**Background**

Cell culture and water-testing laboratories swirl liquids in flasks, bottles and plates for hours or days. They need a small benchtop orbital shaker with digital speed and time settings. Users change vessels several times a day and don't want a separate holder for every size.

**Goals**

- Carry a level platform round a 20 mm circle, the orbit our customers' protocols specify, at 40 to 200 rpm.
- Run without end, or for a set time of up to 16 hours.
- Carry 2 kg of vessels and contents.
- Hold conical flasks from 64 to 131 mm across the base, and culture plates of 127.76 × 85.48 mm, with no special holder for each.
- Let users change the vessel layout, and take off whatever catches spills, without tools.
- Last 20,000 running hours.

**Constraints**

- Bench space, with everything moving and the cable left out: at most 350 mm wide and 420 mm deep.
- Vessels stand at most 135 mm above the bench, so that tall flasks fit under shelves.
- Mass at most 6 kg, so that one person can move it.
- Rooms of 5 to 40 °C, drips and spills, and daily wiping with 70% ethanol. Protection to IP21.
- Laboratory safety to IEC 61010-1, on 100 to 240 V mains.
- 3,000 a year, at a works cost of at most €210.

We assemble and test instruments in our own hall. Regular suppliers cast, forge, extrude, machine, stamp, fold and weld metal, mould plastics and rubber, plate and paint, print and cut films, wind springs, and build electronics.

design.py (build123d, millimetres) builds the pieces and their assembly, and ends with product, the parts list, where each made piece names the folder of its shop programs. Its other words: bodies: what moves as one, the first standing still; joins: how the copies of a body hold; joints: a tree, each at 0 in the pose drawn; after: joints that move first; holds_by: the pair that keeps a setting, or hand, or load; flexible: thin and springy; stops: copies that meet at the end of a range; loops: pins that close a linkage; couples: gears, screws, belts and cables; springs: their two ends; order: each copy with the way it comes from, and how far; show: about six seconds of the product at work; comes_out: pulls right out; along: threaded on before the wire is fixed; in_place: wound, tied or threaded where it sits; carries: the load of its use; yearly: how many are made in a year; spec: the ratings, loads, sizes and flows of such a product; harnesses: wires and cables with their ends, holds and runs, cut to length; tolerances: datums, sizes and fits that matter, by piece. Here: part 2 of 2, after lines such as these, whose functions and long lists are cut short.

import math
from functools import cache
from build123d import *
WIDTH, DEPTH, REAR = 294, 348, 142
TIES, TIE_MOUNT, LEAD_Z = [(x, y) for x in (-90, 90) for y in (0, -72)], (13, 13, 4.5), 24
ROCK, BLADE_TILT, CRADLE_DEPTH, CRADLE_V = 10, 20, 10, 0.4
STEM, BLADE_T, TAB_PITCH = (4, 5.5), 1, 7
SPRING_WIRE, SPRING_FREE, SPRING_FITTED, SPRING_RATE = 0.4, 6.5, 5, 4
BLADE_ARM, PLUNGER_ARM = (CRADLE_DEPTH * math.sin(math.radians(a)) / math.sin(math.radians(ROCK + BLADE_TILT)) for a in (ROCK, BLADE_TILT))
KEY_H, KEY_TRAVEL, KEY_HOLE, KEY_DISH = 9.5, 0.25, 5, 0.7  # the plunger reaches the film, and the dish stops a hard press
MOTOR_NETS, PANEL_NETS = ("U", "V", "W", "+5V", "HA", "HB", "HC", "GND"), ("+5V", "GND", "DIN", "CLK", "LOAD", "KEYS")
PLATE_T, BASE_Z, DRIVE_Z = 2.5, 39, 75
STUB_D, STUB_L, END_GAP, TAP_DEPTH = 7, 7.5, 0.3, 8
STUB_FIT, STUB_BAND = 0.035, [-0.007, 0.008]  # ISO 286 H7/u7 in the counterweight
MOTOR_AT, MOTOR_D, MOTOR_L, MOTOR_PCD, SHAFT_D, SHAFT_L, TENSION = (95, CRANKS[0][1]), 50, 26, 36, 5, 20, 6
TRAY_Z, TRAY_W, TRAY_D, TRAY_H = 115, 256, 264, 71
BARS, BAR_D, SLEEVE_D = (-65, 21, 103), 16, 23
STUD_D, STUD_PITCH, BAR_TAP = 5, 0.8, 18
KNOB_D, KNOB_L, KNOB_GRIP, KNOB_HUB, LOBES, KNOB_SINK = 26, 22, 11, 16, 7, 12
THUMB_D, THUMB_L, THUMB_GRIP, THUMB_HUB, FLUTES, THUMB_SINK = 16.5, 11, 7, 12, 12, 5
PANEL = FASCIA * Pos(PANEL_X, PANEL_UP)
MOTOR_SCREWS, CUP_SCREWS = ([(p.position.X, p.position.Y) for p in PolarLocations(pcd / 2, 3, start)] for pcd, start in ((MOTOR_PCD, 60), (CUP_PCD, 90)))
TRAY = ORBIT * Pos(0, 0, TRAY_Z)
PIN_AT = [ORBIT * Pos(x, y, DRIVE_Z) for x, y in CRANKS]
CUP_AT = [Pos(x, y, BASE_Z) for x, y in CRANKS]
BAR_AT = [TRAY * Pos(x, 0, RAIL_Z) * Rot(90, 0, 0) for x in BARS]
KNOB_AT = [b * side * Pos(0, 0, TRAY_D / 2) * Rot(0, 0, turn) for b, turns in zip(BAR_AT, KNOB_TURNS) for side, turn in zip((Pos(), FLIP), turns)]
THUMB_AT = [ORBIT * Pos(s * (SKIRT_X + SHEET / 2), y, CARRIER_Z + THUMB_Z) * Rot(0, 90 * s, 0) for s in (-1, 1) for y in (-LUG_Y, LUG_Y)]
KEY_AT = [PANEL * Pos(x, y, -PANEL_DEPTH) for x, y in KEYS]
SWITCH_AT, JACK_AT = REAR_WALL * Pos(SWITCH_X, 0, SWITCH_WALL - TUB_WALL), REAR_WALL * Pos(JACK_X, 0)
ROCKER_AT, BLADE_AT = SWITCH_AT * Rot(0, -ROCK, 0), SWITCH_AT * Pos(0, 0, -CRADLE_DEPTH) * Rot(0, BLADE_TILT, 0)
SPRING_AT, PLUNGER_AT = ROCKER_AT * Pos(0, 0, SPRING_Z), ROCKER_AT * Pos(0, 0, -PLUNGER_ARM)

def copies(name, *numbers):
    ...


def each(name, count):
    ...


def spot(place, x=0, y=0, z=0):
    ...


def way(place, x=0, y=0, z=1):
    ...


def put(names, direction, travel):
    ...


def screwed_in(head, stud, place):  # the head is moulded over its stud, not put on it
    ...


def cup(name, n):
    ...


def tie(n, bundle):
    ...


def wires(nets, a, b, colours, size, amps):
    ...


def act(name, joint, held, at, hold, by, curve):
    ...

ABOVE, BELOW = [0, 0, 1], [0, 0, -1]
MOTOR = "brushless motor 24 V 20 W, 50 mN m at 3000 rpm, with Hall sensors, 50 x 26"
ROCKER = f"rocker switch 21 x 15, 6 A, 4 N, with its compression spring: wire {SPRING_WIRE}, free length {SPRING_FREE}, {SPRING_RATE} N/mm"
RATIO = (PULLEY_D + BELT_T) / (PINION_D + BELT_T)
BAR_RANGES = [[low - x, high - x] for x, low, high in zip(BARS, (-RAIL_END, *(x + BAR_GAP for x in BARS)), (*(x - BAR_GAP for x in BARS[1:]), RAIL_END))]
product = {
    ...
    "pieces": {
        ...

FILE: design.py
        "Rocker plunger": {"bought": ROCKER, "material": "PA6", "finish": "white plastic", "grams": 0.02},
        "Contact blade": {"bought": ROCKER, "material": "brass C260", "finish": "silver", "grams": 0.08},
        "Motor": {"bought": MOTOR, "material": "steel", "finish": "zinc steel", "grams": 190,
                  "threads": [{"male": False, "d": 3, "pitch": 0.5, "from": [x, y, 0], "to": [x, y, -5]} for x, y in MOTOR_SCREWS]},
        "Motor shaft": {"bought": MOTOR, "material": "steel", "finish": "steel", "grams": 6},
        "Belt": {"bought": "corded flat belt 6 x 1 x 430", "material": "rubber", "finish": "black rubber", "grams": 3},
        "Tie mount": {"bought": "self-adhesive cable tie mount 13 x 13", "material": "PA6", "finish": "white plastic", "grams": 0.4},
        "Crank washer": {"bought": "washer ISO 7093 4.3 x 12 x 1", "material": "steel", "finish": "zinc steel"},
        "Circlip": {"bought": "circlip DIN 472 22 x 1", "material": "spring steel", "finish": "blackened steel", "flexible": True},
        **{name: {"bought": size} for name, size in {
            "Inner ring": "BEARING 608", "Outer ring": "BEARING 608", "Top inner ring": "BEARING 6000", "Top outer ring": "BEARING 6000",
            "Socket": "JACK 5.5x2.1", "Socket nut": "ISO4035 M8x1", "Foot washer": "ISO7089 M4", "Insert": "INSERT M4x8",
            "Foot screw": "TAPPING 3.5x13", "Case screw": "TAPPING 3.5x13", "Panel screw": "TAPPING 2.9x8", "Board screw": "TAPPING 2.9x8",
            "Base screw": "ISO7045 M4x10", "Housing screw": "ISO7045 M3x8", "Carrier screw": "ISO7045 M4x10", "Crank screw": "ISO7045 M4x8",
            "Weight screw": "TAPPING 3.5x16", "Motor screw": "ISO7045 M3x6", "Motor washer": "ISO7089 M3", "Pulley screw": "ISO4026 M3x6",
            "Stand-off": "STANDOFF M4x20", "Clinch nut": "CLINCH M4", "Knob stud": "ISO4017 M5x25", "Thumb stud": "ISO4017 M4x16"}.items()},
    },
    "bodies": {
        "frame": ["Lower shell-1"],
        "rotor": ["Motor shaft-1", "Motor pulley-1", "Pulley screw-1"],
        **{f"crank {i}": [f"Crank shaft-{i}", f"Counterweight-{i}", f"Crank pin-{i}", f"Top inner ring-{i}", *copies("Inner ring", i, i + 3), *copies("Crank washer", i, i + 3),
                          *copies("Crank screw", i, i + 3)] + (["Large pulley-1", *each("Weight screw", 2)] if i == 1 else []) for i in (1, 2, 3)},
        "platform": ["Drive plate-1", "Carrier-1", *each("Upper housing", 3), *copies("Outer ring", 4, 5, 6), *copies("Circlip", 4, 5, 6), *copies("Housing screw", *range(10, 19)),
                     *each("Stand-off", 4), *each("Carrier screw", 4), *each("Clinch nut", 4)],
        "tray": ["Tray-1", "Mat-1"],
        **{f"thumb screw {i}": [f"Thumb screw-{i}", f"Thumb stud-{i}"] for i in range(1, 5)},
        **{f"bar {i}": [f"Bar-{i}", f"Sleeve-{i}"] for i in range(1, 4)},
        **{f"knob {i}": [f"Knob-{i}", f"Knob stud-{i}"] for i in range(1, 7)},
        **{f"key {i}": [f"Key plunger-{i}"] for i in range(1, 5)},
        "rocker": ["Rocker-1", "Rocker spring-1"], "plunger": ["Rocker plunger-1"], "contact": ["Contact blade-1"],
    },
    "joins": [
        # The machine screws of the drive and the carrier are set with medium threadlocker, which has no entry here
        ["Overlay backing-1", "Upper shell-1", "glue"], ["Overlay-1", "Overlay backing-1", "glue"],
        ["Power switch-1", "Lower shell-1", "snap"], ["Mat-1", "Tray-1", "rests"],
        *[[c, "Lower shell-1", "glue"] for c in each("Tie mount", 4)],
        *[[c, "Panel board-1", "solder"] for c in ["Speed display-1", "Time display-1", *each("Key switch", 4)]],
        *[[c, "Lower shell-1", "press"] for c in each("Insert", 4)],
        *[join for n, c in enumerate(each("Lower housing", 3) + each("Upper housing", 3), 1) for join in ([f"Outer ring-{n}", c, "press"], [f"Circlip-{n}", c, "snap"])],
        *[[f"{a}-{i}", f"{b}-{i}", "press"] for a, b in (("Top outer ring", "Lower housing"), ("Crank shaft", "Counterweight"), ("Crank pin", "Counterweight")) for i in (1, 2, 3)],
        # Retaining compound, so that the belt's pull can't make the ring creep; it sets after the crank screw is tight
        *[[f"Top inner ring-{i}", f"Crank shaft-{i}", "glue"] for i in (1, 2, 3)],
        # Self-clinching: the sheet flows into a knurl and a groove on the shank, and these hold rather than a tight fit
        *[[c, "Drive plate-1", "press"] for c in each("Stand-off", 4)],
        *[[c, "Carrier-1", "press"] for c in each("Clinch nut", 4)],
        *[[f"Sleeve-{i}", f"Bar-{i}", "press"] for i in (1, 2, 3)],
        *[[f"Knob-{i}", f"Knob stud-{i}", "overmould"] for i in range(1, 7)],
        *[[f"Thumb screw-{i}", f"Thumb stud-{i}", "overmould"] for i in range(1, 5)],
    ],
    "joints": [
        {"name": "motor", "type": "hinge", "on": "frame", "moves": "rotor", "at": [*MOTOR_AT, BASE_Z], "axis": ABOVE},
        *[{"name": f"crank {i}", "type": "hinge", "on": "frame", "moves": f"crank {i}", "at": spot(c), "axis": ABOVE} for i, c in enumerate(CUP_AT, 1)],
        {"name": "orbit", "type": "hinge", "on": "crank 1", "moves": "platform", "at": spot(PIN_AT[0]), "axis": ABOVE},
        *[{"name": f"thumb screw {i}", "type": "screw", "on": "platform", "moves": f"thumb screw {i}", "at": spot(t), "axis": way(t), "pitch": 0.7,
           "range": [0, 12 * 360], "comes_out": True} for i, t in enumerate(THUMB_AT, 1)],
        {"name": "tray", "type": "slide", "on": "platform", "moves": "tray", "at": spot(TRAY), "axis": ABOVE, "range": [0, 25], "comes_out": True,
         "after": {f"thumb screw {i}": 720 for i in range(1, 5)}, "holds_by": "hand"},
        # With both knobs out, a bar can also be moved to any pair of upright slots and set up or down there
        *[{"name": f"bar {i}", "type": "slide", "on": "tray", "moves": f"bar {i}", "at": spot(b), "axis": [1, 0, 0], "range": BAR_RANGES[i - 1],
           "after": {f"knob {2 * i - 1}": 360, f"knob {2 * i}": 360}, "holds_by": [f"Knob-{2 * i - 1}", "Tray-1"]} for i, b in enumerate(BAR_AT, 1)],
        *[{"name": f"knob {i}", "type": "screw", "on": f"bar {(i + 1) // 2}", "moves": f"knob {i}", "at": spot(k), "axis": way(k), "pitch": STUD_PITCH,
           "range": [0, 14 * 360], "comes_out": True} for i, k in enumerate(KNOB_AT, 1)],
        *[{"name": f"key {i}", "type": "slide", "on": "frame", "moves": f"key {i}", "at": spot(k), "axis": way(k, z=-1), "range": [0, KEY_TRAVEL]} for i, k in enumerate(KEY_AT, 1)],
        {"name": "power", "type": "hinge", "on": "frame", "moves": "rocker", "at": spot(SWITCH_AT), "axis": way(SWITCH_AT, 0, 1, 0), "range": [0, 2 * ROCK],
         "holds_by": ["Rocker plunger-1", "Contact blade-1"]},
        {"name": "plunger", "type": "slide", "on": "rocker", "moves": "plunger", "at": spot(PLUNGER_AT), "axis": way(PLUNGER_AT), "range": [0, PLUNGER_ARM + BLADE_ARM - CRADLE_DEPTH]},
        {"name": "contact", "type": "hinge", "on": "frame", "moves": "contact", "at": spot(BLADE_AT), "axis": way(BLADE_AT, 0, -1, 0), "range": [0, 2 * BLADE_TILT]},
    ],
    "springs": [{"copy": "Rocker spring-1", "from": ["plunger", spot(SPRING_AT)], "to": ["rocker", spot(SPRING_AT, z=SPRING_FITTED)]}],
    "loops": [{"between": ["platform", f"crank {i}"], "at": spot(PIN_AT[i - 1]), "axis": ABOVE} for i in (2, 3)]
    + [{"between": ["plunger", "contact"], "at": spot(PLUNGER_AT), "axis": way(PLUNGER_AT, 0, 1, 0)}],
    "couples": [{"follows": "crank 1", "drive": "motor", "between": ["Large pulley-1", "Motor pulley-1"], "belt": "Belt-1"}],
    "stops": [
        *[{"joint": f"knob {i}", "at": 0, "between": [f"Knob-{i}", "Tray-1"]} for i in range(1, 7)],
        *[{"joint": f"thumb screw {i}", "at": 0, "between": [f"Thumb screw-{i}", "Tray-1"]} for i in range(1, 5)],
        {"joint": "tray", "at": 0, "between": ["Tray-1", "Carrier-1"]},
        {"joint": "bar 1", "at": BAR_RANGES[0][0], "between": ["Knob-1", "Tray-1"]},
        {"joint": "bar 3", "at": BAR_RANGES[2][1], "between": ["Knob-5", "Tray-1"]},
        *[{"joint": "power", "at": at, "between": ["Contact blade-1", "Power switch-1"]} for at in (0, 2 * ROCK)],
    ],
    "carries": [{"on": ["Mat-1"], "newtons": 20}],
    "tolerances": {name: {"features": [{"at": [(STUB_D + STUB_FIT) / 2, 0, -STUB_L / 2], "size": STUB_BAND}]} for name in ("Crank shaft", "Crank pin")},
    "order": [
        put("Lower shell-1", ABOVE, 0), put(each("Insert", 4), ABOVE, 10),
        put(each("Foot", 4), BELOW, 10), put(each("Foot washer", 4), BELOW, 10), put(each("Foot screw", 4), BELOW, 20),
        put("Socket-1", way(JACK_AT), 20), put("Socket nut-1", way(JACK_AT, z=-1), 12),
        put(["Power switch-1", "Rocker-1", "Rocker spring-1", "Rocker plunger-1", "Contact blade-1"], way(SWITCH_AT), 25),
        put(each("Tie mount", 4), ABOVE, 60), put("Control board-1", ABOVE, 60), put(each("Board screw", 4), ABOVE, 60),
        *[{"group": f"well {i}", "steps": [*cup(f"Lower housing-{i}", i), put([f"Top inner ring-{i}", f"Top outer ring-{i}"], ABOVE, 10)]} for i in (1, 2, 3)],
        *[{"group": f"cup {i}", "steps": cup(f"Upper housing-{i}", i + 3)} for i in (1, 2, 3)],
        *[{"group": f"crank {i}", "steps": [put(f"Counterweight-{i}", ABOVE, 0), put(f"Crank shaft-{i}", BELOW, 10), put(f"Crank pin-{i}", ABOVE, 10)]
           + ([put("Large pulley-1", BELOW, 45), put(each("Weight screw", 2), ABOVE, 20)] if i == 1 else [])} for i in (1, 2, 3)],
        {"group": "table", "steps": [put("Drive plate-1", ABOVE, 0), put(each("Stand-off", 4), BELOW, 25),
                                     *[put(f"@cup {i}", BELOW, 10) for i in (1, 2, 3)], put(copies("Housing screw", *range(10, 19)), ABOVE, 30)]},
        {"group": "drive", "steps": [
            put("Drive base-1", ABOVE, 0), *[put(f"@well {i}", BELOW, 10) for i in (1, 2, 3)], put(each("Housing screw", 9), ABOVE, 15),
            put(["Motor-1", "Motor shaft-1"], BELOW, 45), put(each("Motor washer", 3), ABOVE, 25), put(each("Motor screw", 3), ABOVE, 25),
            put("Motor pulley-1", ABOVE, 20), put("Pulley screw-1", [1, 0, 0], 30),
            *[put(f"@crank {i}", ABOVE, 60) for i in (2, 3, 1)], put(each("Crank washer", 3), BELOW, 10), put(each("Crank screw", 3), BELOW, 15),
            {"put": ["Belt-1"], "in_place": "wound"},  # endless: laid on, drawn to 14 N a strand by the motor's slots, and locked there
            put("@table", ABOVE, 15), put(copies("Crank washer", 4, 5, 6), ABOVE, 25), put(copies("Crank screw", 4, 5, 6), ABOVE, 30)]},
        put("@drive", ABOVE, 60), put(each("Base screw", 4), ABOVE, 30),
        {"group": "panel", "steps": [put("Panel board-1", way(PANEL), 0), put(["Speed display-1", "Time display-1"], way(PANEL), 10),
                                     *[put([f"Key switch-{i}", f"Key plunger-{i}"], way(PANEL), 10) for i in range(1, 5)]]},
        {"group": "lid", "steps": [put("Upper shell-1", ABOVE, 0), put("@panel", way(PANEL, z=-1), 25), put(each("Panel screw", 4), way(PANEL, z=-1), 20),
                                   put("Overlay backing-1", way(PANEL), 10), put("Overlay-1", way(PANEL), 10)]},
        put("@lid", ABOVE, 45), put(each("Case screw", 6), BELOW, 70),
        {"group": "carrier", "steps": [put("Carrier-1", ABOVE, 0), *[put(f"Clinch nut-{i}", way(t, z=-1), 10) for i, t in enumerate(THUMB_AT, 1)]]},
        put("@carrier", ABOVE, 20), put(each("Carrier screw", 4), ABOVE, 25),
        put("Tray-1", ABOVE, 25),
        *[step for i, t in enumerate(THUMB_AT, 1) for step in screwed_in(f"Thumb screw-{i}", f"Thumb stud-{i}", t)],
        put("Mat-1", ABOVE, 90),
        *[step for i in (1, 2, 3) for step in ({"group": f"bar {i}", "steps": [put(f"Bar-{i}", ABOVE, 0), put(f"Sleeve-{i}", [0, -1, 0], TRAY_D)]}, put(f"@bar {i}", ABOVE, 45))],
        *[step for i, k in enumerate(KNOB_AT, 1) for step in screwed_in(f"Knob-{i}", f"Knob stud-{i}", k)],
    ],
    "harnesses": [
        # A 24 V 1 A mains pack with its own protection feeds the socket, and is not drawn
        {"name": "Supply", "after": "Board screw-4",
         "ends": {"socket": {"on": "Socket-1", "by": "solder", "at": spot(JACK_AT, z=-13), "out": way(JACK_AT, z=-1), "row": [1, 0, 0], "pitch": 4},
                  "switch": {"on": "Power switch-1", "by": "spade 4.8", "at": spot(SWITCH_AT, z=-11), "out": way(SWITCH_AT, z=-1), "row": [1, 0, 0], "pitch": TAB_PITCH},
                  "board": {"board": "Control board-1", "ref": "J1"}},
         "holds": {"fork": {"at": [-68, 60, LEAD_Z], "along": [-0.5, -1, 0]}, "middle": tie(1, 3.2), "front": tie(2, 3.2)},
         "runs": [["socket", 65, "fork"], ["switch", 50, "fork"], {"via": ["fork", 75, "middle", 80, "front", 85, "board"], "cover": "twisted"}],
         "wires": [["DC", "socket.1", "switch.1", "AWG22 red", 0.9], ["VIN", "switch.2", "board.1", "AWG22 red", 0.9], ["GND", "socket.2", "board.2", "AWG22 black", 0.9]]},
        {"name": "Motor leads", "after": "@drive",
         "ends": {"motor": {"on": "Motor-1", "by": "lead", "at": [MOTOR_AT[0], MOTOR_AT[1] - MOTOR_D / 2, LEAD_Z], "out": [0, -1, 0], "row": [1, 0, 0], "pitch": 1.5},
                  "board": {"board": "Control board-1", "ref": "J2"}},
         "holds": {"middle": tie(3, 5), "front": tie(4, 5)},
         "runs": [["motor", 40, "middle", 80, "front", 115, "board"]],
         "wires": wires(MOTOR_NETS, "motor", "board", "yellow green blue red white grey brown black", "AWG24", [0.8] * 3 + [0.02] * 5)},
        {"name": "Panel lead", "after": "@drive",
         "ends": {"board": {"board": "Control board-1", "ref": "J3"}, "panel": {"board": "Panel board-1", "ref": "J1"}},
         "runs": [["board", 120, [30, -172, 40], "panel"]],
         "wires": wires(PANEL_NETS, "board", "panel", "red black yellow green blue white", "AWG26", [0.1] * 2 + [0.01] * 4)},
    ],
    "spec": {
        "size": [WIDTH, None, None], "grams": 4400, "volts": 24, "watts": 20, "ip": 21, "rpm": 200, "range_c": [5, 40],
        "mates": [], "wetted": [], "meets": ["water", "ethanol"],  # vessels of any make stand on the mat, and the sample stays in them
        "loads": [{"on": "Mat-1", "newtons": 20, "way": BELOW}, {"on": "Bar-2", "newtons": 15, "way": [1, 0, 0]},
                  {"joint": "knob 3", "newton_metres": 1}, {"joint": "thumb screw 1", "newton_metres": 0.5}],
        "acts": [
            act("loosen tray screw", "thumb screw 3", "Thumb screw-3", spot(THUMB_AT[2], z=THUMB_L - THUMB_GRIP / 2), "Carrier-1",
                [["Thumb screw-3", "Tray-1"]], [[0, 400], [20, 170], [150, 10], [720, 5]]),
            act("lift", "tray", "Sleeve-2", spot(BAR_AT[1], SLEEVE_D / 2), "Carrier-1", [], [[0, 13], [25, 13]]),
            act("loosen bar knob", "knob 3", "Knob-3", spot(KNOB_AT[2], z=KNOB_L - KNOB_GRIP / 2), "Bar-2",
                [["Knob-3", "Tray-1"]], [[0, 600], [30, 15], [360, 10]]),
            *[act(f"slide bar {i}", f"bar {i}", f"Sleeve-{i}", spot(b, SLEEVE_D / 2), "Tray-1",
                  [[k, "Tray-1"] for k in copies("Knob", 2 * i - 1, 2 * i)], [[0, 0.8], [-2, 0.5], [-30, 0.5]]) for i, b in enumerate(BAR_AT, 1)],
            {"act": "lift", "mate": "250 ml flask", "hold": "Lower shell-1", "curve": [[0, 2.5], [80, 2.5]], "source": "worked"},
            act("tighten bar knob", "knob 3", "Knob-3", spot(KNOB_AT[2], z=KNOB_L - KNOB_GRIP / 2), "Bar-2",
                [["Knob-3", "Tray-1"]], [[360, 10], [30, 15], [0, 750]]),
            act("switch on", "power", "Rocker-1", spot(ROCKER_AT, 6, 0, 3.9), "Lower shell-1",
                ["Rocker spring-1", ["Rocker plunger-1", "Contact blade-1"]], [[0, 0], [0.5, 4], [5, 2.2], [ROCK, 0.4], [15, -1.2], [19.5, -2.5], [2 * ROCK, 2]]),
            # The finger presses the overlay's key, which lies on the plunger
            act("key press", "key 4", "Key plunger-4", spot(KEY_AT[3], z=KEY_H), "Lower shell-1",
                ["the switch's own snap dome", "the overlay's film"], [[0, 0], [0.15, 2.3], [0.2, 1.7], [KEY_TRAVEL, 3]]),
        ],
    },
    "show": [
        {"move": {"knob 3": 360, "knob 4": 360}, "seconds": 0.6}, {"move": {"bar 2": -30}, "seconds": 0.8}, {"move": {"knob 3": 0, "knob 4": 0}, "seconds": 0.6},
        {"move": {"power": 2 * ROCK}, "seconds": 0.2}, {"light": True, "move": {"key 4": KEY_TRAVEL}, "seconds": 0.2}, {"move": {"key 4": 0}, "seconds": 0.2},
        {"move": {"motor": 4 * 360 * RATIO}, "seconds": 4, "steady": True},
    ],
}
